**Hand-over after the visit: joint motor for a teaching robot arm**

The customer builds small robot arms and sells them from a catalogue to universities and technical schools. They want a brushless joint motor module, driven by their own separate three-phase drive, at 1,500 a year. It should sit in the middle of the price range: schools compare prices, but a failed joint stops a class.

Students guide the arm by hand, so the joint must turn freely and show no backlash. The same module also serves as a spinning axis in control lessons.

- **Output:** 1 N m continuous, 2.5 N m peak, 2,400 rpm on 36 V. The supply is 24 to 36 V.
- **Load:** 1 kg in all, 100 mm from the axis, held without a time limit in a 30 °C room. Students also lean on the arm: allow 100 N toward the motor, parallel to the axis and 100 mm from it.
- **Size:** at most 90 mm across and 35 mm long without the leads, and 500 g.
- **Cable:** a 4 mm cable passes along the axis.
- **Signals:** the angle within one turn, known at switch-on, and the winding temperature.
- **Driven part:** three M3 screws on a 38 mm circle and a ring spigot, 32 mm outside, 20 mm inside and 2 mm high.
- **Arm plate:** aluminium, 150 × 150 × 5 mm, with four M4 screws on a 66 mm circle and a 75 mm pocket 1.5 mm deep.
- **Drive connections:** a three-pole MR30 plug on short leads (15 A, 30 A peak) and a ten-way JST SH cable at the side.

Use is indoors and dry. Students will tug the leads. Our service bench must be able to change the bearings.

We have sheet cutting, mills, lathes, grinding and assembly benches. Outside firms offer moulding, casting, forging, gear cutting, pressing, coil winding, circuit boards, plating and painting.

---

**What the loads ask**

The payload needs 1 kg × 9.81 × 0.1 m = 0.98 N m, so holding it level uses almost the whole continuous rating, at standstill, where there is no airflow from rotation. The lean is harder on the structure: 100 N at 100 mm is a tilting moment of 10 N m. The path from the output face to the arm plate must carry that.

**No gears**

A 5:1 gear would let a smaller motor make the torque, but 2,400 rpm at the output would need 12,000 rpm at the motor. It would also bring backlash and drag to an arm that is guided by hand. The motor therefore drives the output directly.

**The rotor goes outside**

Torque grows with the square of the air-gap radius. At the 90 mm limit, a rotor inside the windings would lose about 2 mm of housing, 2 mm of yoke and 11 mm of slot, which leaves a gap radius near 30 mm. With the rotor outside, only the steel ring and magnets lie beyond the gap, and the radius is about 41 mm. The inner rotor would give about half the torque for the same length.

With the outer rotor, 79 mm is enough. The gap lies at radius 35.7 mm over a 13.3 mm core, so 1 N m asks for 1 / (2π × 0.0357² × 0.0133) = 9.4 kPa of magnetic shear.

**Magnets, steel and copper**

There are 28 magnets and 24 teeth. The magnets are N42SH, 7 × 13.5 × 1.8 mm, with 0.4 mm of air to the core. If each passes 0.8 T into the ring behind it, the 1.8 mm wall carries 0.8 × 3.5 / 1.8 = 1.6 T. A 1.2 mm wall would need 2.3 T and saturate.

At 2,400 rpm the field alternates at 40 × 14 = 560 Hz, so the core is 38 sheets of 0.35 mm silicon steel, bonded and coated with 0.2 mm of epoxy. Each phase is one 1 mm wire with nine turns on each of eight teeth.

I estimate 0.087 N m per ampere of crest current, still to be tested. Rated torque then takes 1 / 0.087 = 11.5 A and peak torque 2.5 / 0.087 = 29 A, against 15 and 30 A at the plug. At 2,400 rpm the back voltage is 2/3 × 0.087 × 251 = 14.6 V, and 36 V offers 36 / √3 = 20.8 V.

**Holding torque is a heat problem**

A phase has about 2.94 m of wire, or 0.0172 × 2.94 / 0.785 = 0.064 Ω. Rated torque costs 1.5 × 11.5² × 0.064 = 13 W cold and about 17 W hot. The heat leaves through the core, the aluminium housing and the rear cover into the arm plate. I expect the winding to settle about 42 K above the air. Without the plate it would be 90 to 100 K, so the plate is part of the rating. A thermistor between two coils lets the drive cut back. In the worst holding position one phase makes two thirds of the heat, and the thermistor touches only two of the three, so the drive's limit has to be set for that case.

The bell has no cooling windows. Ten of them, 17 cm² in all, would let out about 10 × 0.0017 × 40 = 0.7 W of the 17 W at standstill, which is worth 2 K. But they would leave the coils open, and a fingertip in one could be caught by the edge of a turning spoke. On a turning motor they would cool more, so the temperature has to be tested at speed too.

**Carrying the lean**

Hanging the rotor on the 8 mm cable tube would be simple. With its 5 mm bore, though, the tube would see 10,000 / 42.6 mm³ = 235 MPa, which is about where soft stainless yields. The bell instead has its own 17 mm spindle round the tube, where the same moment gives 10,000 / 459 mm³ = 22 MPa.

Two 6803 bearings sit on the spindle with their centres 10 mm apart. Each sees 10 N m / 10 mm = 1,000 N against a rating of 1,570 N. An M16 × 1 nut clamps both inner rings and a spacer. The front outer ring rests on a shoulder of the housing, so metal takes the push. A 40 N wave washer preloads the pair, which also covers the 1 kg hanging from the output.

The steel ring that carries the magnets ends 1 mm in front of the housing. It is bonded on the bell's lip rather than pressed, since a press fit would dish the thin plate.

That gap is set for the worst set of parts. Heat and the lean take about 0.4 mm with average parts, and I allow 0.1 mm more for loose bearings and for the warm plate's push on the ring. Three turned lengths, each held to ±0.05 mm, can take 0.15 mm, and a narrow bearing 0.12 mm. That makes 0.77 mm, so a gap of 0.5 mm could scrape. Over the front turns of the winding, two lengths, the bearing, a long core and a high turn make 0.5 + 0.1 + 0.12 + 0.1 + 0.1 = 0.92 mm, and the bell's plate leaves 1.05 mm. The boss for the output threads lies nearer the axis, where the lean moves it less: it needs 0.6 mm and has 0.7 mm.

**Reading the angle round a cable**

A magnet on the end of the shaft, facing a chip on the axis, would close the bore. A ring magnet 12 mm across goes round the tube instead, and the chip reads it from the side at radius 9 mm. Two dowels place the board. The signal socket hangs under the board's outer end and opens through a notch in the housing.

**Making 1,500 a year**

The housing, bell and cover are turned from aluminium 6061 bar, then milled and anodised. Castings would still need the bearing seats, journal and faces machined, and would add tooling. Both bearing seats are cut in one chucking, so they line up. The bell's journal, shaft bore and ring seat also share one chucking; the journal is held to +0.004 / −0.008 mm.

The flux ring is turned from mild steel tube and painted, and the shaft is stainless 303, turned and ground. The laminations alone justify a die, at 38 × 1,500 = 57,000 a year. The lead clamp is laser-cut, the bearing spacer is turned from aluminium tube, and the star link is bent from winding wire. A board house makes the encoder board. The windings suit a flyer winder, which drops the wire through the slot mouths.

Bearings, magnets, nut, washer, screws, dowels, thermistor, grommet and connectors are bought.

**Leads that students will tug**

Three 2.2 mm leads enter side by side through a silicone grommet. A screwed bar squeezes them from 2.2 to 1.8 mm against the floor, so that a tug stops there. Behind it they curve round the rear cavity to the three winding ends, where they are soldered and sleeved.

**Assembly and service**

1. Press the board's dowels into the housing. Bond, coat and wind the core, fit the thermistor and star link, varnish, and glue the core on the housing's tube.
2. Fit the front bearing with retaining compound.
3. Build up the bell with ring, magnets, shaft and encoder magnet, and lower it in a guide, because the magnets pull hard.
4. From behind, add the spacer, washer, rear bearing and nut.
5. Fit the grommet, leads and clamp, then the board and cover, and last the plug.
6. Calibrate the angle against a reference.

For service, the nut and bearings pass over the 12 mm encoder magnet, which stays on the shaft. The bonded outer rings need warming to come out.

**Check against the brief**

- **Continuous 1 N m, and 1 kg held in a 30 °C room:** 11.5 A is within the plug's 15 A; torque and temperature to be tested on the arm plate. At speed the core's own loss adds heat, which has yet to be worked out.
- **Peak 2.5 N m:** to be tested. It needs 29 A cold and about 30 A with warm magnets, which leaves no margin at the plug, so before release the core needs more sheets or the teeth more turns of thinner wire.
- **2,400 rpm on 36 V:** to be tested; the back voltage leaves 6 V in hand. On 24 V I expect about 1,900 rpm.
- **100 N lean:** the bearings hold it. Rim clearance is to be tested: I expect about 0.6 mm left on a hot motor with average parts, and 0.2 mm with a worst-case set. Over the front turns a worst-case set leaves 0.1 mm. The nut's grip on a hot motor is to be tested too, since the aluminium spindle grows more than the steel inner rings.
- **Size:** met without the brake, 79 mm across (the grommet's lip stands 0.4 mm proud) and 31 mm long.
- **Mass:** met on estimate, again without the brake. The pieces add up to about 425 g; weigh the first one.
- **4 mm cable:** met, 5 mm bore.
- **Free turning without backlash:** no gear backlash; the drag is to be tested.
- **Angle and temperature:** provided; accuracy to be tested.
- **Driven part and arm plate:** met, with strict screw lengths. The 32 mm recess is 3 mm deep round an 18 mm hub and takes the spigot; the 74.9 mm cover stands 1.7 mm out and seats in the 1.5 mm pocket. Output screws go in 3.5 to 4 mm; at 4.5 mm they can hit the core's key when someone leans on the arm. Mounting screws go 8 to 8.5 mm past the cover's face; beyond 9 mm they reach the winding.
- **Drive connections:** met in type, with an MR30-FB on the leads and a ten-way JST SH socket at the side; the peak current is open, as above.
- **Lead tug:** to be tested.
- **Bearing change:** the way out is free, but removal isn't shown. A compound has to be chosen that lets go below the thermistor's 150 °C, and tried on the service bench.
- **Price:** not costed; the cost at 1,500 a year has to be set against mid-range modules before release.
- **Indoor use and reliability:** the open gap suits a dry room. Life isn't shown; it needs the schools' running hours and an endurance test.

One danger remains, and here the design misses a need: the arm drops when power goes. A spring-applied brake, released by power, must hold more than 0.98 N m; its fit in the 35 − 31 = 4 mm of length left, its mass within the 500 − 425 = 75 g left and its price have to be worked out.

**Falling arm**

The model that follows doesn't yet have the brake. That holds up its release, since the brake protects students' hands.

design.py (build123d, millimetres) builds the pieces and their assembly, and ends with product, the parts list, where each made piece names the folder of its shop programs. Its other words: bodies: what moves as one, the first standing still; joins: how the copies of a body hold; joints: a tree, each at 0 in the pose drawn; flexible: thin and springy; cables: drawn only; order: each copy with the way it comes from, and how far; show: about six seconds of the product at work; stands: false if it is held, hung or bolted down; mounted: what a wall, door or bench holds; part_of: the larger machine; in_place: wound, tied or threaded where it sits; yearly: how many are made in a year; spec: the ratings, loads, sizes and flows of such a product; drives: what moves each axis; tools: tool points with their payload; tolerances: datums, sizes and fits that matter, by piece. Part 1 of 2:

FILE: design.py
"""Direct-drive brushless joint motor: 24 slots, 28 poles, hollow shaft, absolute encoder."""
import math

from build123d import *


# In the motor's frame z runs rearward from the output face and x points along the leads; a name in _Z is such a depth.
MOTOR_D = 79
SOCKET_ANGLE = 72  # from the leads to the signal socket
ROTOR_ANGLE = -56  # from the leads to the first output hole
EDGE = 0.3  # lead-in and edge break
GLUE, CLOSE_GLUE = 0.04, 0.02  # play of a bonded seat, and of one that must centre closely

# Rotor bell
FLAT_D, CONE_FALL = 42, 0.4
RIM_Z, PLATE_Z = 2.5, 1.5  # the plate is closed, to keep fingers out, and clears the front turns by 1.05
RECESS_D, RECESS_Z = 32, 3
HUB_D, HUB_Z, COUNTERBORE_D = 18, 1, 12
FACE_CHAMFER = 0.5
OUTPUT_HOLES, OUTPUT_PCD, OUTPUT_THREAD = 3, 38, 3  # output face: 3 x M3, for screws that go in 3.5 to 4, short of the stack's key
NOTCH_W, NOTCH_R, NOTCH_Z = 2, 5, 5.2  # the section of a DIN 6885 keyway for an 8 mm shaft
NOTCH_CORNER = 0.4  # left by the cutter
LIP_BORE = 73
BOSS_D, BOSS_Z = 44, 4.1  # metal for the output threads
WEB_D, WEB_Z = 34, 5.5

# Flux ring and magnets
RING_BORE = 75.4  # the wall carries half a pole's flux without saturating
RING_END_Z = 18.8  # a running gap of 1 takes the tolerances (turned lengths +/-0.05), the warm bell's dishing and the tilt
LIP_D = RING_BORE - GLUE  # the ring is bonded on this lip, so that it doesn't dish the plate
POLES, MAGNET_W, MAGNET_R = 28, 7, 35.9
MAGNET_L = 13.5
COMB_Z, POCKET_W, POCKET_FLARE = 7, MAGNET_W + 0.08, 0.2  # fingers on the lip set the magnets' pitch

# Bearings: two 6803 on the bell's own spindle, preloaded back to back; 1.57 kN each stand a tilting moment of 15 N m
JOURNAL_D, BEARING_D, BEARING_W = 17, 26, 5
JOURNAL_BAND = [-0.008, 0.004]  # the journal is fine-turned and gauged to this
INNER_RING_D, SHIELD_D, SHIELD_SINK = 19.9, 23, 0.3
FRONT_BEARING_Z, REAR_BEARING_Z = 7, 17
ABUTMENT_D, SHOULDER_BORE = 19.6, 23.8  # these touch only the inner and only the outer rings
SPACER_BORE = JOURNAL_D + 0.05
WAVE_OD, WAVE_ID, WAVE_T, WAVE_HIGH = 25.6, 21.4, 0.3, 1.4  # 3.18 high when free
NUT_THREAD, NUT_PITCH, NUT_D, NUT_H = 16, 1, 22, 3  # M16 x 1; the nut clamps both inner rings and their spacer
NUT_SLOTS, NUT_SLOT_W, NUT_SLOT_DEPTH = 4, 3, 1.3
RELIEF_D, RELIEF_Z, RELIEF_W, SPINDLE_END_Z = 14.6, 20.7, 1.5, 25.5
SPACER_Z = FRONT_BEARING_Z + BEARING_W
SPACER_L = REAR_BEARING_Z - SPACER_Z
WAVE_Z = REAR_BEARING_Z - WAVE_HIGH
NUT_Z = REAR_BEARING_Z + BEARING_W

# Hollow shaft: it leads cables through the joint and centres the encoder magnet
SHAFT_D, SHAFT_BORE, SHAFT_FRONT_Z = 8, 5, 4
HEAD_D, LUG_D, LUG_W, LUG_ROOT = 7.6, 9.5, 1.94, 0.8
GROUND_D, SHAFT_END_Z = SHAFT_D - CLOSE_GLUE, 30.5
TARGET_D, TARGET_L = 12, 4  # encoder magnet; nut and bearings pass over it, so it stays on when the rotor comes off

# Stator
TEETH, STATOR_D, STACK_Z = 24, 71, 5
SLOT_ROOT_R, SLOT_TOP_R, SLOT_MOUTH, SLOT_CORNER = 23.2, 34.3, 2.4, 0.6
TOOTH_W, SHEETS, SHEET_T, STATOR_BORE = 2.6, 38, 0.35, 42
KEY_W, KEY_H = 3.4, 1  # tab that clocks the stack
COAT = 0.2  # epoxy in the slots and on both ends of the bonded stack
TOOTH_ANGLE = 360 / TEETH
STACK_L = SHEETS * SHEET_T  # gauged under pressure to +0.1 / -0.25 before bonding, by a sheet more or less
STACK_END_Z = STACK_Z + STACK_L

# Winding: each phase is one wire over four opposed pairs of teeth
WIRE_D, ENAMEL, TURNS, FIRST_TURN_R = 1, 0.05, 9, 24.7
TURN_PITCH, COIL_HALF = WIRE_D + 2 * ENAMEL, (TOOTH_W + WIRE_D) / 2 + COAT + ENAMEL
COIL_FRONT_Z = 3.1  # crown of the front turns, on the wire's centre line
COIL_PAIRS = [(0, 1), (6, -1), (12, 1), (18, -1)]  # first tooth and its sense
PHASE_ANGLES = [SOCKET_ANGLE - TOOTH_ANGLE * teeth for teeth in (3, 7, 11)]
WIRE_BEND = 1.5
COIL_REAR_Z = STACK_END_Z + STACK_Z - COIL_FRONT_Z
CROSSOVER_Z = COIL_REAR_Z + TURN_PITCH
# A jumper's way as (share of its arc, radius, depth): it climbs, so that the three phases nest
JUMPER_WAY, JUMPER_BEND = [(0.08, 23.6, 19.5), (0.22, 23.5, 19.1), (0.5, 22.6, 20.3), (0.78, 23.6, 21.1), (0.93, 23.7, 21.3)], 12
STAR_R, STAR_LAP = 30, 8  # the lap is in degrees
TAIL_L, TAIL_LEAN, TAIL_Z = 6, 25, 25.1  # the end that a lead is soldered to
SLEEVE_L, SLEEVE_WALL = 6, 0.3

# Thermistor: a bead that is varnished in between two coils, on two wires with a plug
PROBE_R, PROBE_ANGLE, PROBE_Z = 27.3, SOCKET_ANGLE + 2.5 * TOOTH_ANGLE, 14
PROBE_D, PROBE_L, PROBE_WIRE_D = 2, 4, 0.6

# Housing
SEAM_Z, REAR_Z = 19.8, 29.3
PORT_W, PORT_Z = 13.5, 28  # notch for the signal socket
PORT_R, PORT_CORNER = 30.5, 2.5
LEAD_D, LEAD_Z = 2.2, 24.4
LANE_R, LANE_PITCH = 22.3, 2.5  # the leads' way round the cavity
LANE_SPAN = (20, 8)  # degrees before a joint over which the other leads keep their lane
SPREAD_L = 7  # the outer leads spread to the plug's pitch in a smooth S without a kink
EXIT_W, EXIT_H = 7.6, 3.2
TUBE_Z, SHOULDER_D = 6, 43.5  # stator seat
CORE_D, MOUTH_D, CORE_Z = 29, 39, STACK_END_Z  # bearing tube and the groove round it
BEARING_SEAT_D = BEARING_D + CLOSE_GLUE  # two seats in line; the shoulder between them takes the thrust
KEYWAY_W = 3.5
CAVITY_D, FLOOR_Z, FLOOR_END_Z = 75, 22.1, 23.5
MOUNT_HOLES, MOUNT_PCD, MOUNT_THREAD, MOUNT_ANGLE = 4, 66, 4, 45  # 4 x M4, for screws that go 8 to 8.5 past the cover's face
COVER_THREAD, COVER_SCREW_ANGLE = 2.5, 31
LOBE_R, LOBE_BLEND = 4, 3.5
POST_D, POST_THREAD = 5, 2
POSTS = [(23, 7.3), (23, -7.3)]  # under the board's screws, with x toward the socket
DOWELS, DOWEL_D, DOWEL_L, DOWEL_DEPTH = [(14, 10.2), (14, -10.2)], 2, 5, 3  # they hold the angle chip in its place
FLOOR_SLOT_W, COLLAR_ARC, PROBE_HOLE_D = 3.4, 12, 5  # ways through the floor; the arc is in degrees

# Rear cover
COVER_D, COVER_T, COVER_POCKET_D, COVER_POCKET = 74.9, 3, 72.5, 2
COVER_BORE, MOUNT_CLEAR, SCREW_CLEAR = 9, 4.5, 2.9
COVER_SCREW_L, COVER_SCREW_HEAD, COVER_SINK = 8, 5.6, 0.2  # the heads lie under the mounting face

BOARD_Z, BOARD_T, TONGUE_R, TONGUE_NOTCH = 26, 1.6, 36.7, 3.7
TONGUE_W = 13.8  # wide enough for the lands of the socket's hold-down tabs
BOARD_HEEL, BOARD_W, BOARD_BORE, TONGUE_ROOT, BOARD_CORNER = 4, 26, 13, 30, 0.5
SENSOR_R = 9  # the angle chip reads the ring magnet from the side, in 108 mT radial and 44 mT tangential
BOARD_HOLE_D, DOWEL_HOLE_D, BOARD_SCREW_L, BOARD_SCREW_HEAD, BOARD_SCREW_HIGH = 2.2, 2.05, 5, 4, 1.6

# Signal socket: JST SH, SM10B-SRSS-TB; its mouth takes the nose of the plug SHR-10V-S
SOCKET_W, SOCKET_H, SOCKET_L, SOCKET_WAYS, SOCKET_PITCH = 12, 2.95, 4.25, 10, 1
SOCKET_R = TONGUE_R - 0.7  # the lands end short of the board's edge
SOCKET_MOUTH_W, SOCKET_MOUTH_H, SOCKET_WALL, SOCKET_SLIT = 10.6, 2, 0.45, 0.25
SOCKET_PIN, SOCKET_FOOT, SOCKET_TAB = 0.2, 0.7, 1.5

# Thermistor socket and plug: JST ACH, two ways, mated from above
ACH_AT, ACH_W, ACH_L, ACH_H, ACH_PITCH = (17.8, 9.4), 4.2, 4.3, 1.4, 1.2
ACH_PLUG_W, ACH_PLUG_L, ACH_FLOOR, ACH_GRIP = 3.2, 3.3, 0.2, 0.04

# Lead collar
COLLAR_W, COLLAR_H, COLLAR_LIP, COLLAR_FLANGE = 8.3, 3.8, 0.4, 0.8

# Lead clamp: a bar on two posts behind the collar takes a pull off the solder joints
CLAMP_R, CLAMP_L, CLAMP_W, CLAMP_T, CLAMP_PITCH, CLAMP_HOLE_D = 31, 19, 6, 1.9, 12.6, 2.4
CLAMP_Z = FLOOR_END_Z + 1.8  # squeezes the silicone leads on the floor by 18%
CLAMP_SCREW_L, CLAMP_SCREW_HEAD = 5, 4.5

# Phase plug: Amass MR30-FB, with x = 0 at the back of its cover
PLUG_R, PLUG_PITCH = 83.1, 3.5
NOSE_W, NOSE_H, NOSE_L, NOSE_CORNER = 10.3, 3.3, 5.7, 1.4
FLANGE_W, FLANGE_H, FLANGE_L = 11.6, 4.7, 0.7
WAIST_W, WAIST_H, WAIST_L, SPIGOT_L = 10.4, 3.4, 0.7, 2
RIB_PITCH, RIB_W, RIB_H = 3, 0.4, 0.4  # three across the waist
FIELD_L, FIELD_W, FIELD_DEPTH = 5, 1.5, 0.2  # sunk field in the nose
HOOD_W, HOOD_H, HOOD_L, HOOD_TAPER, HOOD_BEAD = 12, 5.1, 7.4, 2, 0.6
CHEVRON_X, CHEVRON_PITCH, CHEVRON_SWEEP, CHEVRON_HALF, CHEVRON_DEPTH = 6, 1.3, 1.1, 3.2, 0.3
CONTACT_D, CONTACT_BORE, CONTACT_X, CUP_L = 2.6, 2, 2.5, 3  # sockets for the MR30's 2 mm pins

UP = (Align.CENTER, Align.CENTER, Align.MIN)


def polar(radius, angle, z=0):
    return Vector(radius, 0, z).rotate(Axis.Z, angle)


def section(*corners):
    """The half section of a turned piece, from (diameter, z) or (diameter, z, chamfer)."""
    with BuildSketch(Plane.XZ, mode=Mode.PRIVATE) as half:
        Polygon(*[(d / 2, z) for d, z, *_ in corners], align=None)
        for d, z, *size in corners:
            if size:
                chamfer(half.vertices().sort_by_distance((d / 2, z, 0))[0], size[0])
    return half.sketch


def notch_outline():
    """The hub's bore with the two notches for the shaft's lugs."""
    with BuildSketch(mode=Mode.PRIVATE) as notches:
        Circle(SHAFT_D / 2)
        Rectangle(NOTCH_W, 2 * NOTCH_R)
        fillet(notches.vertices().filter_by(lambda v: abs(v.Y) > NOTCH_W), NOTCH_CORNER)
    return notches.sketch


def magnet_pocket():
    """The gap between two fingers of the lip, flared at its mouth; it runs outward along x."""
    half = [(POCKET_W / 2, STACK_Z), (POCKET_W / 2, COMB_Z - POCKET_FLARE), (POCKET_W / 2 + POCKET_FLARE, COMB_Z)]
    with BuildPart() as pocket:
        with BuildSketch(Plane.YZ):
            Polygon(*half, *[(-y, z) for y, z in half[::-1]], align=None)
        extrude(amount=MOTOR_D / 2 - MAGNET_R)
    return pocket.part


def make_rotor_bell():
    pocket = magnet_pocket()
    with BuildPart() as bell:
        revolve(section(
            (SHAFT_D, RECESS_Z, EDGE), (COUNTERBORE_D, RECESS_Z), (COUNTERBORE_D, HUB_Z, FACE_CHAMFER),
            (HUB_D, HUB_Z, FACE_CHAMFER), (HUB_D, RECESS_Z), (RECESS_D, RECESS_Z), (RECESS_D, 0, FACE_CHAMFER),
            (FLAT_D, 0), (MOTOR_D, CONE_FALL, EDGE), (MOTOR_D, RIM_Z), (LIP_D, RIM_Z), (LIP_D, COMB_Z, EDGE),
            (LIP_BORE, COMB_Z), (LIP_BORE, PLATE_Z), (BOSS_D, PLATE_Z), (BOSS_D, BOSS_Z), (WEB_D, BOSS_Z),
            (WEB_D, WEB_Z), (ABUTMENT_D, WEB_Z), (ABUTMENT_D, FRONT_BEARING_Z), (JOURNAL_D, FRONT_BEARING_Z),
            (JOURNAL_D, RELIEF_Z, EDGE), (RELIEF_D, RELIEF_Z), (RELIEF_D, RELIEF_Z + RELIEF_W), (NUT_THREAD, RELIEF_Z + RELIEF_W),
            (NUT_THREAD, SPINDLE_END_Z, FACE_CHAMFER), (SHAFT_D, SPINDLE_END_Z)), Axis.Z)
        extrude(notch_outline(), NOTCH_Z, mode=Mode.SUBTRACT)
        with PolarLocations(MAGNET_R, POLES):
            add(pocket, mode=Mode.SUBTRACT)
        with Locations(Plane.XY.rotated((180, 0, 0))):
            with PolarLocations(OUTPUT_PCD / 2, OUTPUT_HOLES):
                Hole(OUTPUT_THREAD / 2)
    return bell.part


def make_flux_ring():
    length = RING_END_Z - RIM_Z
    with BuildPart() as ring:
        revolve(section((RING_BORE, 0, EDGE), (MOTOR_D, 0), (MOTOR_D, length), (RING_BORE, length, EDGE)), Axis.Z)
    return ring.part


def make_rotor_magnet():
    """Flat toward the stator, ground to the ring behind; the origin is the middle of the flat's front edge."""
    with BuildPart() as magnet:
        with BuildSketch():
            Rectangle(MAGNET_W, MAGNET_W, align=(Align.MIN, Align.CENTER))
            with Locations((-MAGNET_R, 0)):
                Circle((RING_BORE - GLUE) / 2, mode=Mode.INTERSECT)
        extrude(amount=MAGNET_L)
    return magnet.part


def head_outline():
    """The shaft's front end with its two lugs."""
    with BuildSketch(mode=Mode.PRIVATE) as head:
        Rectangle(LUG_W, 2 * LUG_D)
        Circle(LUG_D / 2, mode=Mode.INTERSECT)
        Circle(HEAD_D / 2)
        fillet(head.vertices().filter_by(lambda v: NOTCH_W < abs(v.Y) < HEAD_D / 2), LUG_ROOT)
    return head.sketch


def make_hollow_shaft():
    with BuildPart() as shaft:
        revolve(section((SHAFT_BORE, NOTCH_Z), (GROUND_D, NOTCH_Z), (GROUND_D, SHAFT_END_Z, EDGE), (SHAFT_BORE, SHAFT_END_Z, EDGE)), Axis.Z)
        with BuildSketch(Plane.XY.offset(SHAFT_FRONT_Z)):
            add(head_outline())
            Circle(SHAFT_BORE / 2, mode=Mode.SUBTRACT)
        extrude(amount=NOTCH_Z - SHAFT_FRONT_Z)
        chamfer(shaft.faces().sort_by(Axis.Z)[0].inner_wires()[0].edges(), EDGE / 2)
    return shaft.part


def make_bearing_inner():
    with BuildPart() as ring:
        revolve(section((JOURNAL_D, 0, EDGE), (INNER_RING_D, 0), (INNER_RING_D, BEARING_W), (JOURNAL_D, BEARING_W, EDGE)), Axis.Z)
    return ring.part


def make_bearing_outer():
    """With the balls and the two sunk shields."""
    bore, back = INNER_RING_D + 0.1, BEARING_W - SHIELD_SINK
    with BuildPart() as ring:
        revolve(section((bore, SHIELD_SINK), (SHIELD_D, SHIELD_SINK), (SHIELD_D, 0), (BEARING_D, 0, EDGE),
                        (BEARING_D, BEARING_W, EDGE), (SHIELD_D, BEARING_W), (SHIELD_D, back), (bore, back)), Axis.Z)
    return ring.part


def make_wave_washer():
    wave = (WAVE_HIGH - WAVE_T) / 2
    rims = [Edge.make_spline([polar(d / 2, a, wave + wave * math.cos(math.radians(3 * a))) for a in range(0, 360, 10)], periodic=True)
            for d in (WAVE_ID, WAVE_OD)]
    with BuildPart() as washer:
        extrude(Face.make_surface_from_curves(*rims), amount=WAVE_T, dir=(0, 0, 1))
    return washer.part


def make_bearing_spacer():
    with BuildPart() as spacer:
        Cylinder(ABUTMENT_D / 2, SPACER_L, align=UP)
        Hole(SPACER_BORE / 2)
    return spacer.part


def make_bearing_nut():
    with BuildPart() as nut:
        revolve(section((NUT_THREAD, 0), (NUT_D, 0, EDGE), (NUT_D, NUT_H, EDGE), (NUT_THREAD, NUT_H)), Axis.Z)
        with PolarLocations(NUT_D / 2, NUT_SLOTS):
            Box(2 * NUT_SLOT_DEPTH, NUT_SLOT_W, NUT_H, align=UP, mode=Mode.SUBTRACT)
    return nut.part


def make_encoder_magnet():
    with BuildPart() as magnet:
        Cylinder(TARGET_D / 2, TARGET_L, align=UP)
        Hole(SHAFT_D / 2)
        fillet(magnet.edges().filter_by(GeomType.CIRCLE), 0.2)
    return magnet.part


def slot_corners():
    """One stator slot about x, as (x, y, corner radius); its mouth runs out past the rim."""
    def flank(radius):
        return Vector(radius, -TOOTH_W / 2).rotate(Axis.Z, TOOTH_ANGLE / 2)

    root, top = flank(SLOT_ROOT_R), flank(SLOT_TOP_R)
    half = [(root.X, root.Y, 2 * SLOT_CORNER), (top.X, top.Y, SLOT_CORNER / 2),
            (SLOT_TOP_R + SLOT_CORNER, SLOT_MOUTH / 2, SLOT_CORNER / 2), (STATOR_D / 2 + SLOT_CORNER, SLOT_MOUTH / 2, 0)]
    return [(x, -y, radius) for x, y, radius in half] + half[::-1]


def slot_outline():
    with BuildSketch(mode=Mode.PRIVATE) as slot:
        Polygon(*[(x, y) for x, y, _ in slot_corners()], align=None)
        for x, y, radius in slot_corners():
            if radius:
                fillet(slot.vertices().sort_by_distance((x, y, 0))[0], radius)
    return slot.sketch


def core_outline(slot):
    """Yoke and teeth, between slots of this outline."""
    with BuildSketch(mode=Mode.PRIVATE) as core:
        Circle(STATOR_D / 2)
        Circle(STATOR_BORE / 2, mode=Mode.SUBTRACT)
        with PolarLocations(0, TEETH, TOOTH_ANGLE / 2):
            add(slot, mode=Mode.SUBTRACT)
    return core.sketch


def make_lamination():
    core = core_outline(slot_outline())
    with BuildPart() as sheet:
        with BuildSketch():
            add(core)
            with Locations((STATOR_BORE / 2, 0)):
                RectangleRounded(2 * KEY_H, KEY_W, EDGE)
        extrude(amount=SHEET_T)
    return sheet.part


def make_core_insulation():
    """The epoxy skin of the bonded stack; bore, rim and the face that meets the housing's shoulder are masked."""
    bare, coated = core_outline(slot_outline()), core_outline(offset(slot_outline(), -COAT))
    with BuildPart() as skin:
        with BuildSketch(Plane.XY.offset(-COAT)):
            add(coated)
        extrude(amount=STACK_L + 2 * COAT)
        extrude(bare, STACK_L, mode=Mode.SUBTRACT)
        with Locations((0, 0, STACK_L)):
            Cylinder(SHOULDER_D / 2 + COAT, COAT, align=UP, mode=Mode.SUBTRACT)
    return skin.part


def on_tooth(tooth, radius, side, z):
    """A point of the wire beside a tooth."""
    return Vector(radius, side * COIL_HALF, z).rotate(Axis.Z, tooth * TOOTH_ANGLE)


def bearing_of(point):
    return math.degrees(math.atan2(point.Y, point.X)) % 360


def coil_corners(tooth, sense, outward):
    """One coil, as (corner, bend radius): the front turns lie square, the rear ones step on by a pitch."""
    radii = [FIRST_TURN_R + k * TURN_PITCH for k in range(TURNS)][::1 if outward else -1]
    rear_bend = math.hypot(COIL_HALF, TURN_PITCH / 2)
    corners = []
    for r in radii:
        corners += [(on_tooth(tooth, r, -sense, COIL_REAR_Z), rear_bend), (on_tooth(tooth, r, -sense, COIL_FRONT_Z), COIL_HALF),
                    (on_tooth(tooth, r, sense, COIL_FRONT_Z), COIL_HALF), (on_tooth(tooth, r, sense, COIL_REAR_Z), rear_bend)]
    return corners[1:-1]


def jumper_corners(start, end):
    """From one pair of coils to the next, behind the yoke."""
    arc = bearing_of(end) - bearing_of(start)
    first, *between, last = [polar(radius, bearing_of(start) + share * arc, z) for share, radius, z in JUMPER_WAY]
    return [(start, WIRE_BEND), (first, WIRE_BEND), *[(corner, JUMPER_BEND) for corner in between], (last, WIRE_BEND), (end, WIRE_BEND)]


def tail_place():
    """The knee of a winding's end behind the housing's floor, with x along the end."""
    knee = on_tooth(COIL_PAIRS[-1][0] + 1, FIRST_TURN_R, 1, TAIL_Z)
    return Location(knee, (0, 0, bearing_of(knee) + 90 + TAIL_LEAN))


def winding_corners():
    """A whole phase, from the star point to the lead."""
    lap = polar(STAR_R - WIRE_D, bearing_of(on_tooth(0, STAR_R, -1, 0)), CROSSOVER_Z)
    corners = [(lap.rotate(Axis.Z, -STAR_LAP), 0), (lap, WIRE_BEND), (on_tooth(0, FIRST_TURN_R, -1, CROSSOVER_Z), WIRE_BEND)]
    last_r, left = FIRST_TURN_R + (TURNS - 1) * TURN_PITCH, None
    for tooth, sense in COIL_PAIRS:
        if left:
            corners += jumper_corners(left, on_tooth(tooth, FIRST_TURN_R, -sense, CROSSOVER_Z))
        corners += coil_corners(tooth, sense, outward=True)
        corners += [(on_tooth(tooth + k, last_r, sense, CROSSOVER_Z), WIRE_BEND) for k in (0, 1)]
        corners += coil_corners(tooth + 1, -sense, outward=False)
        left = on_tooth(tooth + 1, FIRST_TURN_R, -sense, COIL_REAR_Z)
    return corners + [(tail_place().position, WIRE_BEND), ((tail_place() * Pos(TAIL_L, 0, 0)).position, 0)]


def bent_wire(corners):
    """The straights and arcs of a wire that is bent round (corner, radius)."""
    edges, here = [], corners[0][0]
    for (before, _), (corner, radius), (after, _) in zip(corners, corners[1:], corners[2:]):
        way_in, way_out = (corner - before).normalized(), (after - corner).normalized()
        setback = radius * math.tan(math.radians(way_in.get_angle(way_out)) / 2)
        start, end = corner - way_in * setback, corner + way_out * setback
        if (start - here).length > 1e-6:
            edges.append(Edge.make_line(here, start))
        edges.append(Edge.make_tangent_arc(start, way_in, end))
        here = end
    return edges + [Edge.make_line(here, corners[-1][0])]


def make_phase_winding():
    run = bent_wire(winding_corners())
    with BuildPart() as winding:
        with BuildSketch(Plane(run[0] @ 0, z_dir=run[0] % 0)):
            Circle(WIRE_D / 2)
        sweep(path=Wire(run))
    return winding.part


STAR_ARC = PHASE_ANGLES[0] - PHASE_ANGLES[-1] + 2 * STAR_LAP


def make_star_link():
    with BuildPart() as link:
        with BuildSketch(Plane.XZ):
            with Locations((STAR_R, 0)):
                Circle(WIRE_D / 2)
        revolve(axis=Axis.Z, revolution_arc=STAR_ARC)
    return link.part


def make_joint_sleeve():
    """Shrunk on the winding's end below z = 0 and on the lead above it."""
    half, thin, thick = SLEEVE_L / 2, WIRE_D + 2 * SLEEVE_WALL, LEAD_D + 2 * SLEEVE_WALL
    with BuildPart() as sleeve:
        revolve(section((WIRE_D, -half), (thin, -half), (thin, -half / 2), (thick, 0), (thick, half),
                        (LEAD_D, half), (LEAD_D, 0), (WIRE_D, -half / 2)), Axis.Z)
    return sleeve.part


SOCKET_SIDE = Rot(0, 0, SOCKET_ANGLE)
POST_PLACES = [Vector(post).rotate(Axis.Z, SOCKET_ANGLE) for post in POSTS]
DOWEL_PLACES = [Vector(dowel).rotate(Axis.Z, SOCKET_ANGLE) for dowel in DOWELS]
CLAMP_PLACES = [Vector(CLAMP_R, side * CLAMP_PITCH / 2) for side in (-1, 1)]
TAIL_PLACES = [Rot(0, 0, angle) * tail_place() for angle in PHASE_ANGLES]


def cavity_outline(diameter=CAVITY_D):
    """The rear cavity or the cover's pocket, with a lobe for each mounting hole and its cover screw."""
    with BuildSketch(mode=Mode.PRIVATE) as lobe:
        for radius in (MOUNT_PCD / 2, CAVITY_D / 2):
            SlotArc(Edge.make_circle(radius, start_angle=COVER_SCREW_ANGLE, end_angle=MOUNT_ANGLE), 2 * LOBE_R)
    with BuildSketch(mode=Mode.PRIVATE) as cavity:
        Circle(diameter / 2)
        with PolarLocations(0, MOUNT_HOLES):
            add(lobe.sketch, mode=Mode.SUBTRACT)
    return offset(offset(cavity.sketch, -LOBE_BLEND, mode=Mode.PRIVATE), LOBE_BLEND, mode=Mode.PRIVATE)


def tail_slots():
    """The ways through the floor for the winding's three ends."""
    with BuildSketch(mode=Mode.PRIVATE) as slots:
        with Locations(*[Pos(0, 0, -TAIL_Z) * tail * Pos(TAIL_L / 2, 0) for tail in TAIL_PLACES]):
            SlotCenterToCenter(TAIL_L, FLOOR_SLOT_W)
    return slots.sketch


def collar_slot():
    """Room in the floor for the collar's inner flange."""
    with BuildSketch(mode=Mode.PRIVATE) as slot:
        SlotArc(Edge.make_circle((CAVITY_D - FLOOR_SLOT_W) / 2, start_angle=-COLLAR_ARC / 2, end_angle=COLLAR_ARC / 2), FLOOR_SLOT_W)
    return slot.sketch


def make_housing():
    seat_d = STATOR_BORE - GLUE
    with BuildPart() as housing:
        revolve(section(
            (BEARING_SEAT_D, TUBE_Z, EDGE), (CORE_D, TUBE_Z), (CORE_D, CORE_Z), (MOUTH_D, CORE_Z), (MOUTH_D, TUBE_Z),
            (seat_d, TUBE_Z, FACE_CHAMFER), (seat_d, STACK_END_Z), (SHOULDER_D, STACK_END_Z), (SHOULDER_D, FLOOR_Z),
            (CAVITY_D, FLOOR_Z), (CAVITY_D, SEAM_Z), (MOTOR_D, SEAM_Z), (MOTOR_D, REAR_Z, EDGE), (CAVITY_D, REAR_Z, EDGE),
            (CAVITY_D, PORT_Z), (CORE_D, PORT_Z), (CORE_D, FLOOR_END_Z), (BEARING_SEAT_D, FLOOR_END_Z, EDGE),
            (BEARING_SEAT_D, WAVE_Z), (SHOULDER_BORE, WAVE_Z), (SHOULDER_BORE, SPACER_Z), (BEARING_SEAT_D, SPACER_Z)), Axis.Z)
        # Rear cavity, with the posts for the board and the lead clamp
        with BuildSketch(Plane.XY.offset(FLOOR_END_Z)):
            add(cavity_outline())
        extrude(amount=PORT_Z - FLOOR_END_Z, mode=Mode.SUBTRACT)
        for places, top in ((POST_PLACES + DOWEL_PLACES, BOARD_Z), (CLAMP_PLACES, CLAMP_Z)):
            with Locations(Plane.XY.offset(FLOOR_END_Z)), Locations(*places):
                Cylinder(POST_D / 2, top - FLOOR_END_Z, align=UP)
        with Locations(Plane.XY.offset(BOARD_Z)):
            with Locations(*POST_PLACES, *CLAMP_PLACES):
                Hole(POST_THREAD / 2)
            with Locations(*DOWEL_PLACES):
                CounterSinkHole(DOWEL_D / 2, DOWEL_D / 2 + EDGE, DOWEL_DEPTH + 0.5, counter_sink_angle=90)
        # Socket notch and the stator's keyway
        with BuildSketch():
            with Locations(SOCKET_SIDE * Pos(PORT_R, 0)):
                RectangleRounded(PORT_W, PORT_W, PORT_CORNER, align=(Align.MIN, Align.CENTER))
        extrude(amount=PORT_Z, mode=Mode.SUBTRACT)
        with BuildSketch():
            with Locations(SOCKET_SIDE * Pos(STATOR_BORE / 2, 0)):
                Rectangle(2 * KEYWAY_W, KEYWAY_W)
        extrude(amount=STACK_END_Z, mode=Mode.SUBTRACT)
        # Ways for the winding's ends, the thermistor's plug and the leads
        with BuildSketch(Plane.XY.offset(FLOOR_END_Z)):
            add(tail_slots())
            with Locations(polar(PROBE_R, PROBE_ANGLE)):
                Circle(PROBE_HOLE_D / 2)
        extrude(amount=FLOOR_Z - FLOOR_END_Z - EDGE, mode=Mode.SUBTRACT)
        with BuildSketch(Plane.XY.offset(FLOOR_Z)):
            add(collar_slot())
        extrude(amount=FLOOR_END_Z - FLOOR_Z, mode=Mode.SUBTRACT)
        with BuildSketch(Plane.YZ.offset(MOTOR_D / 2)):
            with Locations((0, LEAD_Z)):
                SlotOverall(EXIT_W, EXIT_H)
        extrude(amount=CAVITY_D / 2 - MOTOR_D / 2 - 1, mode=Mode.SUBTRACT)
        # Mounting face: 4 x M4, and the cover's screws
        with Locations(Plane.XY.offset(PORT_Z)):
            with PolarLocations(MOUNT_PCD / 2, MOUNT_HOLES, MOUNT_ANGLE):
                Hole(MOUNT_THREAD / 2)
            with PolarLocations(MOUNT_PCD / 2, MOUNT_HOLES, COVER_SCREW_ANGLE):
                Hole(COVER_THREAD / 2)
    return housing.part


def make_rear_cover():
    with BuildPart() as cover:
        revolve(section((COVER_BORE, 0), (COVER_D, 0, EDGE), (COVER_D, COVER_T, EDGE), (COVER_BORE, COVER_T, EDGE)), Axis.Z)
        with BuildSketch():
            add(cavity_outline(COVER_POCKET_D))
        extrude(amount=COVER_POCKET, mode=Mode.SUBTRACT)
        with Locations(Plane.XY.offset(COVER_T)):
            with PolarLocations(MOUNT_PCD / 2, MOUNT_HOLES, MOUNT_ANGLE):
                Hole(MOUNT_CLEAR / 2)
            with PolarLocations(MOUNT_PCD / 2, MOUNT_HOLES, COVER_SCREW_ANGLE):
                CounterSinkHole(SCREW_CLEAR / 2, COVER_SCREW_HEAD / 2 + COVER_SINK, counter_sink_angle=90)
    return cover.part


def countersunk_screw(thread, length, head):
    with BuildPart() as screw:
        revolve(section((0, 0), (head, 0), (thread, (thread - head) / 2), (thread, -length, 0.1 * thread), (0, -length)), Axis.Z)
        with BuildSketch():
            RegularPolygon(0.3 * thread, 6, major_radius=False)
        extrude(amount=-0.44 * thread, mode=Mode.SUBTRACT)
    return screw.part


def make_cover_screw():
    return countersunk_screw(COVER_THREAD, COVER_SCREW_L, COVER_SCREW_HEAD)


def make_clamp_screw():
    return countersunk_screw(POST_THREAD, CLAMP_SCREW_L, CLAMP_SCREW_HEAD)


def make_board_screw():
    with BuildPart() as screw:
        revolve(section((0, BOARD_SCREW_HIGH), (BOARD_SCREW_HEAD, BOARD_SCREW_HIGH, 0.8), (BOARD_SCREW_HEAD, 0), (POST_THREAD, 0),
                        (POST_THREAD, -BOARD_SCREW_L, 0.25), (0, -BOARD_SCREW_L)), Axis.Z)
        with BuildSketch(Plane.XY.offset(BOARD_SCREW_HIGH)):
            Rectangle(2, 0.5)
            Rectangle(0.5, 2)
        extrude(amount=-0.9, mode=Mode.SUBTRACT)
    return screw.part


def make_board_dowel():
    with BuildPart() as dowel:
        Cylinder(DOWEL_D / 2, DOWEL_L, align=UP)
        chamfer(dowel.edges().filter_by(GeomType.CIRCLE), 0.1 * DOWEL_D)
    return dowel.part


def board_outline():
    half = [(BOARD_HEEL, BOARD_W / 2), (TONGUE_ROOT - (BOARD_W - TONGUE_W) / 2, BOARD_W / 2), (TONGUE_ROOT, TONGUE_W / 2), (TONGUE_R, TONGUE_W / 2)]
    with BuildSketch(mode=Mode.PRIVATE) as outline:
        Polygon(*[(x, -y) for x, y in half], *half[::-1], align=None)
        Circle(BOARD_BORE / 2, mode=Mode.SUBTRACT)
        with Locations((TONGUE_R, 0)):
            Rectangle(TONGUE_NOTCH, TONGUE_NOTCH, mode=Mode.SUBTRACT)
        fillet(outline.vertices(), BOARD_CORNER)
    return outline.sketch


def make_encoder_board():
    with BuildPart() as board:
        extrude(board_outline(), BOARD_T)
        with Locations(*POSTS):
            Hole(BOARD_HOLE_D / 2)
        with Locations(*DOWELS):
            Hole(DOWEL_HOLE_D / 2)
    return board.part


def make_thermistor():
    """The bead; its wires leave at z = 0."""
    with BuildPart() as probe:
        Cylinder(PROBE_D / 2, PROBE_L, align=(Align.CENTER, Align.CENTER, Align.MAX))
        fillet(probe.edges().filter_by(GeomType.CIRCLE).sort_by(Axis.Z)[0], 0.4 * PROBE_D)
    return probe.part


def make_thermistor_socket():
    """z = 0 is the board's face, and the wires leave toward +y."""
    with BuildPart() as socket:
        Box(ACH_W, ACH_L, ACH_H, align=UP)
        with Locations((0, 0, ACH_FLOOR)):
            Box(ACH_PLUG_W, ACH_PLUG_L, ACH_H, align=UP, mode=Mode.SUBTRACT)
        with Locations((0, ACH_L / 2, ACH_H / 4)):
            Box(ACH_PITCH + 1.5 * PROBE_WIRE_D, ACH_L / 2, ACH_H, align=UP, mode=Mode.SUBTRACT)
    return socket.part


def make_thermistor_plug():
    with BuildPart() as plug:
        Box(ACH_PLUG_W + ACH_GRIP, ACH_PLUG_L, ACH_H - ACH_FLOOR, align=UP)
        chamfer(plug.faces().sort_by(Axis.Z)[0].edges(), ACH_FLOOR)
    return plug.part


def make_signal_socket():
    """The mouth lies at x = 0 and faces +x; z = 0 is the board's face."""
    sill = SOCKET_H - SOCKET_WALL - SOCKET_MOUTH_H
    toward_board = (Align.MAX, Align.CENTER, Align.MIN)
    with BuildPart() as socket:
        Box(SOCKET_L, SOCKET_W, SOCKET_H, align=toward_board)
        with BuildSketch(Plane.YZ):  # the mouth, with a groove at each side that keys the plug
            with Locations((0, sill)):
                Rectangle(SOCKET_MOUTH_W, SOCKET_MOUTH_H, align=(Align.CENTER, Align.MIN))
            with Locations((0, sill)), GridLocations(SOCKET_MOUTH_W + SOCKET_SLIT, 0, 2, 1):
                Rectangle(SOCKET_SLIT, 2 * (sill - SOCKET_SLIT))
        extrude(amount=2 * SOCKET_WALL - SOCKET_L, mode=Mode.SUBTRACT)
        with BuildSketch(Plane.YZ.offset(-SOCKET_L)):
            with Locations((0, sill + SOCKET_MOUTH_H / 2)), GridLocations(SOCKET_PITCH, 0, SOCKET_WAYS, 1):
                Rectangle(SOCKET_PIN, 2 * SOCKET_PIN)
        extrude(amount=SOCKET_L - SOCKET_TAB)
        with Locations((-SOCKET_L, 0, 0)), GridLocations(0, SOCKET_PITCH, 1, SOCKET_WAYS):  # solder tails
            Box(SOCKET_FOOT, SOCKET_PIN, SOCKET_PIN, align=toward_board)
        with GridLocations(0, SOCKET_W, 1, 2):  # hold-down tabs
            Box(SOCKET_TAB, SOCKET_PIN, SOCKET_PIN, align=toward_board)
    return socket.part


def make_lead_collar():
    """A grommet that follows the housing's wall; the origin lies on the motor's axis."""
    with BuildPart() as collar:
        with BuildSketch(Plane.YZ):
            SlotOverall(COLLAR_W, COLLAR_H)
        extrude(amount=MOTOR_D)
        Cylinder(MOTOR_D / 2 + COLLAR_LIP, COLLAR_W, mode=Mode.INTERSECT)
        Cylinder(CAVITY_D / 2 - COLLAR_FLANGE, COLLAR_W, mode=Mode.SUBTRACT)
        revolve(section((CAVITY_D, -COLLAR_H), (MOTOR_D, -COLLAR_H), (MOTOR_D, COLLAR_H), (CAVITY_D, COLLAR_H)), Axis.Z, mode=Mode.SUBTRACT)
        with BuildSketch(Plane.YZ.offset(CAVITY_D / 2 - COLLAR_FLANGE / 2)):
            SlotOverall(EXIT_W, EXIT_H)
        extrude(amount=(MOTOR_D - CAVITY_D + COLLAR_FLANGE) / 2)
        with BuildSketch(Plane.YZ):
            SlotOverall(3 * LEAD_D, LEAD_D)
        extrude(amount=MOTOR_D, mode=Mode.SUBTRACT)
    return collar.part


def make_lead_clamp():
    """The leads run under it, along y."""
    with BuildPart() as clamp:
        with BuildSketch():
            SlotOverall(CLAMP_L, CLAMP_W)
        extrude(amount=CLAMP_T)
        with Locations(Plane.XY.offset(CLAMP_T)), GridLocations(CLAMP_PITCH, 0, 2, 1):
            CounterSinkHole(CLAMP_HOLE_D / 2, CLAMP_SCREW_HEAD / 2, counter_sink_angle=90)
    return clamp.part


FLANGE_X = HOOD_L + WAIST_L
PLUG_L = FLANGE_X + FLANGE_L + NOSE_L


def make_plug_body():
    with BuildPart() as body:
        with BuildSketch(Plane.YZ.offset(HOOD_L - SPIGOT_L)):
            SlotOverall(WAIST_W, WAIST_H)
        extrude(amount=SPIGOT_L + WAIST_L)
        with Locations((HOOD_L + WAIST_L / 2, 0, 0)), GridLocations(0, RIB_PITCH, 1, 3):
            Box(WAIST_L, RIB_W, WAIST_H + 2 * RIB_H)
        with BuildSketch(Plane.YZ.offset(FLANGE_X)):
            SlotOverall(FLANGE_W, FLANGE_H)
        extrude(amount=FLANGE_L)
        with BuildSketch(Plane.YZ.offset(FLANGE_X + FLANGE_L)):  # keyed: two contacts in a block, one in a barrel
            with Locations((NOSE_W / 2, 0)):
                RectangleRounded(PLUG_PITCH + NOSE_H, NOSE_H, NOSE_CORNER, align=(Align.MAX, Align.CENTER))
            with Locations((-PLUG_PITCH, 0)):
                Circle(NOSE_H / 2)
            Rectangle(2 * PLUG_PITCH, NOSE_H / 2)
        extrude(amount=NOSE_L)
        chamfer(body.faces().sort_by(Axis.X)[-1].edges(), EDGE / 2)
        with Locations(*[(PLUG_L - NOSE_L / 2, FIELD_W / 3, side * NOSE_H / 2) for side in (-1, 1)]):
            Box(FIELD_L, FIELD_W, 2 * FIELD_DEPTH, mode=Mode.SUBTRACT)
        with BuildSketch(Plane.YZ):
            with GridLocations(PLUG_PITCH, 0, 3, 1):
                Circle(CONTACT_D / 2)
        extrude(amount=PLUG_L, mode=Mode.SUBTRACT)
    return body.part


def make_plug_cover():
    with BuildPart() as hood:
        with BuildSketch(Plane.YZ.offset(HOOD_L)):
            SlotOverall(HOOD_W, HOOD_H)
        extrude(amount=-HOOD_L, taper=HOOD_TAPER)
        fillet(hood.faces().sort_by(Axis.X)[0].edges(), HOOD_BEAD)
        with BuildSketch(Plane.YZ.offset(HOOD_L)):
            SlotOverall(HOOD_W + HOOD_BEAD / 2, HOOD_H + HOOD_BEAD / 2)
        extrude(amount=-HOOD_BEAD)
        with BuildSketch(Plane.YZ):
            SlotOverall(WAIST_W, WAIST_H)
        extrude(amount=HOOD_L, mode=Mode.SUBTRACT)
        for step in range(3):  # grip chevrons on both flats
            tip = CHEVRON_X - step * CHEVRON_PITCH
            floor = HOOD_H / 2 - (HOOD_L - tip) * math.tan(math.radians(HOOD_TAPER)) - CHEVRON_DEPTH
            edge = [(tip - CHEVRON_SWEEP, -CHEVRON_HALF), (tip, 0), (tip - CHEVRON_SWEEP, CHEVRON_HALF)]
            with BuildSketch(Plane.XY.offset(floor), Plane.XY.offset(-floor - HOOD_BEAD)):
                Polygon(*edge, *[(x - CHEVRON_PITCH / 3, y) for x, y in edge[::-1]], align=None)
            extrude(amount=HOOD_BEAD, mode=Mode.SUBTRACT)
    return hood.part


def make_plug_contact():
    """Solder cup at z = 0, 2 mm bullet socket at the far end."""
    length = PLUG_L - CONTACT_X - EDGE
    with BuildPart() as contact:
        revolve(section((0, CUP_L), (LEAD_D, CUP_L), (LEAD_D, 0), (CONTACT_D, 0), (CONTACT_D, length),
                        (CONTACT_BORE, length), (CONTACT_BORE, length - NOSE_L), (0, length - NOSE_L)), Axis.Z)
    return contact.part

MOTOR = Location(Plane((0, 0, MOTOR_D / 2), x_dir=(0, 0, 1), z_dir=(0, 1, 0))) * Rot(0, 0, -SOCKET_ANGLE)
ROTOR = MOTOR * Rot(0, 0, ROTOR_ANGLE)
BOARD = MOTOR * SOCKET_SIDE * Pos(0, 0, BOARD_Z)
ACH = BOARD * Pos(*ACH_AT, BOARD_T)
PROBE = MOTOR * Rot(0, 0, PROBE_ANGLE) * Pos(PROBE_R, 0, PROBE_Z)
PLUG = MOTOR * Pos(PLUG_R, 0, LEAD_Z)
ALONG_X = Rot(0, 90, 0)

if __name__ == "__main__":
    magnet, lamination, winding, sleeve = make_rotor_magnet(), make_lamination(), make_phase_winding(), make_joint_sleeve()
    inner_ring, outer_ring, contact = make_bearing_inner(), make_bearing_outer(), make_plug_contact()
    cover_screw, board_screw, clamp_screw = make_cover_screw(), make_board_screw(), make_clamp_screw()
    dowel = make_board_dowel()
    star_angle = PHASE_ANGLES[-1] + bearing_of(winding_corners()[0][0]) - STAR_LAP / 2
    assembly = Compound(children=[
        MOTOR * make_housing(),  # Housing-1
        *[MOTOR * SOCKET_SIDE * Pos(0, 0, STACK_Z + k * SHEET_T) * lamination for k in range(SHEETS)],  # Lamination
        MOTOR * SOCKET_SIDE * Pos(0, 0, STACK_Z) * make_core_insulation(),  # Core insulation-1
        *[MOTOR * Rot(0, 0, angle) * winding for angle in PHASE_ANGLES],  # Phase winding
        MOTOR * Pos(0, 0, CROSSOVER_Z) * Rot(0, 0, star_angle) * make_star_link(),  # Star link-1
        *[MOTOR * tail * Pos(TAIL_L, 0, 0) * ALONG_X * sleeve for tail in TAIL_PLACES],  # Joint sleeve
        *[MOTOR * Pos(0, 0, z) * outer_ring for z in (FRONT_BEARING_Z, REAR_BEARING_Z)],  # Bearing outer ring
        *[ROTOR * Pos(0, 0, z) * inner_ring for z in (FRONT_BEARING_Z, REAR_BEARING_Z)],  # Bearing inner ring
        MOTOR * Pos(0, 0, WAVE_Z) * make_wave_washer(),  # Wave washer-1
        ROTOR * make_rotor_bell(),  # Rotor bell-1
        ROTOR * Pos(0, 0, RIM_Z) * make_flux_ring(),  # Flux ring-1
        *[ROTOR * place * Pos(0, 0, STACK_Z) * magnet for place in PolarLocations(MAGNET_R, POLES)],  # Rotor magnet
        ROTOR * make_hollow_shaft(),  # Hollow shaft-1
        ROTOR * Pos(0, 0, SPACER_Z) * make_bearing_spacer(),  # Bearing spacer-1
        ROTOR * Pos(0, 0, NUT_Z) * make_bearing_nut(),  # Bearing nut-1
        ROTOR * Pos(0, 0, SPINDLE_END_Z) * make_encoder_magnet(),  # Encoder magnet-1
        BOARD * make_encoder_board(),  # Encoder board-1
        BOARD * Pos(SOCKET_R, 0, 0) * Rot(180, 0, 0) * make_signal_socket(),  # Signal socket-1
        PROBE * make_thermistor(),  # Thermistor-1
        ACH * make_thermistor_socket(),  # Thermistor socket-1
        ACH * Pos(0, 0, ACH_FLOOR) * make_thermistor_plug(),  # Thermistor plug-1
        *[BOARD * Pos(*place, -DOWEL_DEPTH) * dowel for place in DOWELS],  # Board dowel
        *[MOTOR * Pos(post) * Pos(0, 0, BOARD_Z + BOARD_T) * board_screw for post in POST_PLACES],  # Board screw
        MOTOR * Pos(0, 0, PORT_Z) * make_rear_cover(),  # Rear cover-1
        *[MOTOR * place * Pos(0, 0, PORT_Z + COVER_T - COVER_SINK) * cover_screw for place in PolarLocations(MOUNT_PCD / 2, MOUNT_HOLES, COVER_SCREW_ANGLE)],  # Cover screw
        MOTOR * Pos(0, 0, LEAD_Z) * make_lead_collar(),  # Lead collar-1
        MOTOR * Pos(CLAMP_R, 0, CLAMP_Z) * Rot(0, 0, 90) * make_lead_clamp(),  # Lead clamp-1
        *[MOTOR * Pos(place) * Pos(0, 0, CLAMP_Z + CLAMP_T) * clamp_screw for place in CLAMP_PLACES],  # Clamp screw
        PLUG * make_plug_body(),  # Plug body-1
        PLUG * make_plug_cover(),  # Plug cover-1
        *[PLUG * Pos(CONTACT_X, side * PLUG_PITCH, 0) * ALONG_X * contact for side in (-1, 0, 1)],  # Plug contact
    ])


def copies(piece, count):
    return [f"{piece}-{k + 1}" for k in range(count)]


def station(frame, place, heading):
    """A point of a cable and its direction, from a frame on the housing."""
    start, end = ((frame * Pos(point)).position for point in (Vector(place), Vector(place) + Vector(heading)))
    return ["housing", list(start), list(end - start)]


def phase_lead(phase):
    """From the plug's cup through the collar and the clamp, round the cavity inside the other joints, to the winding's end."""
    side = phase - 1
    straight = [(PLUG_R + CONTACT_X + CUP_L, PLUG_PITCH), (PLUG_R + 0.5, PLUG_PITCH), (PLUG_R - SPREAD_L, LEAD_D),
                (MOTOR_D / 2 + 2, LEAD_D), (CLAMP_R - CLAMP_W / 2, LEAD_D)]
    way = [((x, side * pitch, LEAD_Z), 180) for x, pitch in straight]
    for passed, tail in enumerate(TAIL_PLACES[:phase]):
        lane = LANE_R - (phase - passed) * LANE_PITCH
        way += [(polar(lane, angle, TAIL_Z), angle - 90) for angle in (bearing_of(tail.position) + before for before in LANE_SPAN)]
    tail = TAIL_PLACES[phase]
    way += [((tail * Pos(x, 0, 0)).position, bearing_of(tail.position) + TAIL_LEAN - 90) for x in (TAIL_L + SLEEVE_L / 2, TAIL_L)]
    return [station(MOTOR, place, polar(1, heading)) for place, heading in way]


def probe_wire(side):
    """From the bead along its slot and through the floor, then over to the plug on the board."""
    return [*[station(PROBE, (side * PROBE_WIRE_D * 0.6, 0, z), (0, 0, 1)) for z in (0, FLOOR_END_Z - PROBE_Z + 1)],
            *[station(ACH, (side * ACH_PITCH / 2, y, ACH_H * 0.6), (0, -1, 0)) for y in (ACH_L / 2 + 0.5, ACH_PLUG_L / 2)]]


RATED_TORQUE, PEAK_TORQUE = 1, 2.5  # N m
PAYLOAD_R, KNOCK = 100, 100  # the payload's lever on the robot's link, and the newtons of a push there along the axis
GREY = "#55575b anodised aluminium"
PLUG_NAME = "MR30-FB three-pole power plug with cover, 15 A, 30 A peak"
SHEET_COPIES, MAGNET_COPIES, WINDING_COPIES = copies("Lamination", SHEETS), copies("Rotor magnet", POLES), copies("Phase winding", 3)
FRONT, BACK = [0, -1, 0], [0, 1, 0]
OUTWARD = list(PLUG.position - (MOTOR * Pos(PLUG_R - 1, 0, LEAD_Z)).position)
PAYLOAD_AT = list(MOTOR.position + Vector(PAYLOAD_R, 0, 0))

product = {
    "name": "BLDC joint motor, 79 mm, direct drive",
    "yearly": 1500,
    "part_of": "robot arm",
    "stands": False,
    "mounted": ["Housing-1"],  # the robot's link bears on the rear cover, and its screws pass through that into the housing
    "pieces": {
        "Housing": {"folder": "housing", "material": "aluminium 6061-T6", "finish": GREY},
        "Rear cover": {"folder": "rear_cover", "material": "aluminium 6061-T6", "finish": GREY},
        "Rotor bell": {"folder": "rotor_bell", "material": "aluminium 6061-T6", "finish": GREY},
        "Flux ring": {"folder": "flux_ring", "material": "mild steel S235", "finish": "#55575b paint"},
        "Hollow shaft": {"folder": "hollow_shaft", "material": "stainless steel 303", "finish": "stainless steel"},
        "Bearing spacer": {"folder": "bearing_spacer", "material": "aluminium 6061-T6", "finish": "aluminium"},
        "Lead clamp": {"folder": "lead_clamp", "material": "aluminium 6061-T6", "finish": "aluminium"},
        "Lamination": {"folder": "lamination", "material": "electrical steel M270-35A", "finish": "steel"},
        "Core insulation": {"bought": "epoxy resin for slot insulation, class H, as powder", "material": "resin", "finish": "#1f6a1c paint", "grams": 3.6},
        # Three metres of pliable 1 mm wire, enamelled to class H. A flyer winder drops it through the 2 mm slot mouths, and no needle enters;
        "Phase winding": {"folder": "phase_winding", "material": "copper", "finish": "copper", "flexible": True},
        "Star link": {"folder": "star_link", "material": "copper", "finish": "copper"},
        "Encoder board": {"folder": "encoder_board", "material": "FR4", "finish": "#808184 plastic"},
        "Rotor magnet": {"bought": "rotor magnet N42SH 7 x 13.5 x 1.8, magnetised through, poles alternating", "material": "neodymium magnet", "finish": "nickel", "grams": 1.22},
        "Encoder magnet": {"bought": "ring magnet 12 x 8 x 4, magnetised across, neodymium N42SH, 150 C, bore ground to H7", "material": "neodymium magnet", "finish": "nickel", "grams": 1.88},
        "Bearing outer ring": {"bought": "BEARING 6803"},
        "Bearing inner ring": {"bought": "BEARING 6803"},
        "Wave washer": {"bought": "wave spring washer for bearing 6000, 25.6 x 21.4 x 0.3, 40 N", "material": "spring steel", "finish": "bright steel", "grams": 0.365, "flexible": True},
        "Bearing nut": {"bought": "slotted ring or lock nut M16x1, 4 slots, 22 x 3", "material": "brass", "finish": "nickel", "grams": 4.5,
                        "threads": [{"male": False, "d": NUT_THREAD, "pitch": NUT_PITCH, "from": [0, 0, 0], "to": [0, 0, NUT_H]}]},
        # The lead under the tube is lapped on the wire and soldered, not butted
        "Joint sleeve": {"bought": "heat-shrink tube 3.2 x 6, fluoroelastomer, 200 C", "material": "rubber FKM", "finish": "black rubber", "grams": 0.02},
        "Lead collar": {"bought": "oval grommet for three 2.2 mm leads, 2 mm wall", "material": "silicone", "finish": "#d8dadc plastic", "grams": 0.06},
        "Signal socket": {"bought": "JST SH side-entry board socket SM10B-SRSS-TB, 10 ways at 1 mm, 1 A", "material": "PA6", "finish": "white plastic", "grams": 0.2},
        "Thermistor": {"bought": "NTC thermistor 10k, epoxy bead on two PTFE wires, 150 C", "material": "epoxy", "finish": "black plastic", "grams": 0.05},
        "Thermistor socket": {"bought": "JST ACH board socket BM02B-ACHSS-GAN-ETF, 2 ways", "material": "PA6", "finish": "white plastic", "grams": 0.03},
        "Thermistor plug": {"bought": "JST ACH crimp plug ACHR-02V-S, 2 ways", "material": "PA6", "finish": "white plastic", "grams": 0.02},
        "Plug body": {"bought": PLUG_NAME, "material": "PA6", "finish": "#2b2b2d plastic", "grams": 0.3},
        "Plug cover": {"bought": PLUG_NAME, "material": "PA6", "finish": "#2b2b2d plastic", "grams": 0.2},
        "Plug contact": {"bought": PLUG_NAME, "material": "brass", "finish": "gold", "grams": 0.28},
        "Board dowel": {"bought": "ISO2338 2x5", "finish": "stainless steel"},
        # The nut and all screws go in with medium thread-locker
        "Board screw": {"bought": "ISO7045 M2x5", "finish": "stainless steel"},
        "Cover screw": {"bought": "ISO10642 M2.5x8"},
        "Clamp screw": {"bought": "ISO10642 M2x5"},
    },
    "tolerances": {"Rotor bell": {"features": [{"at": [JOURNAL_D / 2, 0, SPACER_Z], "size": JOURNAL_BAND, "ra": 0.8}]}},
    "bodies": {
        "housing": ["Housing-1"],
        "rotor": ["Rotor bell-1", "Flux ring-1", *MAGNET_COPIES, "Hollow shaft-1", *copies("Bearing inner ring", 2),
                  "Bearing spacer-1", "Bearing nut-1", "Encoder magnet-1"],
    },
    "joins": [
        *[[sheet, "Housing-1", "glue"] for sheet in SHEET_COPIES[4:]],
        *[[sheet, behind, "glue"] for sheet, behind in zip(SHEET_COPIES, SHEET_COPIES[1:])],
        *[["Core insulation-1", sheet, "glue"] for sheet in (SHEET_COPIES[0], SHEET_COPIES[-1])],
        *[[wire, "Core insulation-1", "glue"] for wire in WINDING_COPIES],  # varnished and baked
        *[["Thermistor-1", wire, "glue"] for wire in WINDING_COPIES[::2]],
        *[[wire, "Star link-1", "solder"] for wire in WINDING_COPIES],
        *[[tube, wire, "press"] for tube, wire in zip(copies("Joint sleeve", 3), WINDING_COPIES)],  # shrunk on
        # Retaining compound, as the warm aluminium would let a press fit go; it sets with the wave washer's preload in the bearings
        *[[ring, "Housing-1", "glue"] for ring in copies("Bearing outer ring", 2)],
        ["Flux ring-1", "Rotor bell-1", "glue"],
        ["Hollow shaft-1", "Rotor bell-1", "glue"],
        *[[pole, "Flux ring-1", "glue"] for pole in MAGNET_COPIES],
        ["Encoder magnet-1", "Hollow shaft-1", "glue"],
        ["Lead collar-1", "Housing-1", "snap"],
        *[[dowel, "Housing-1", "press"] for dowel in copies("Board dowel", len(DOWELS))],
        ["Signal socket-1", "Encoder board-1", "solder"],
        ["Thermistor socket-1", "Encoder board-1", "solder"],
        ["Thermistor plug-1", "Thermistor socket-1", "press"],
    ],
    "joints": [{"name": "output", "type": "hinge", "on": "housing", "moves": "rotor", "at": list(MOTOR.position), "axis": FRONT}],
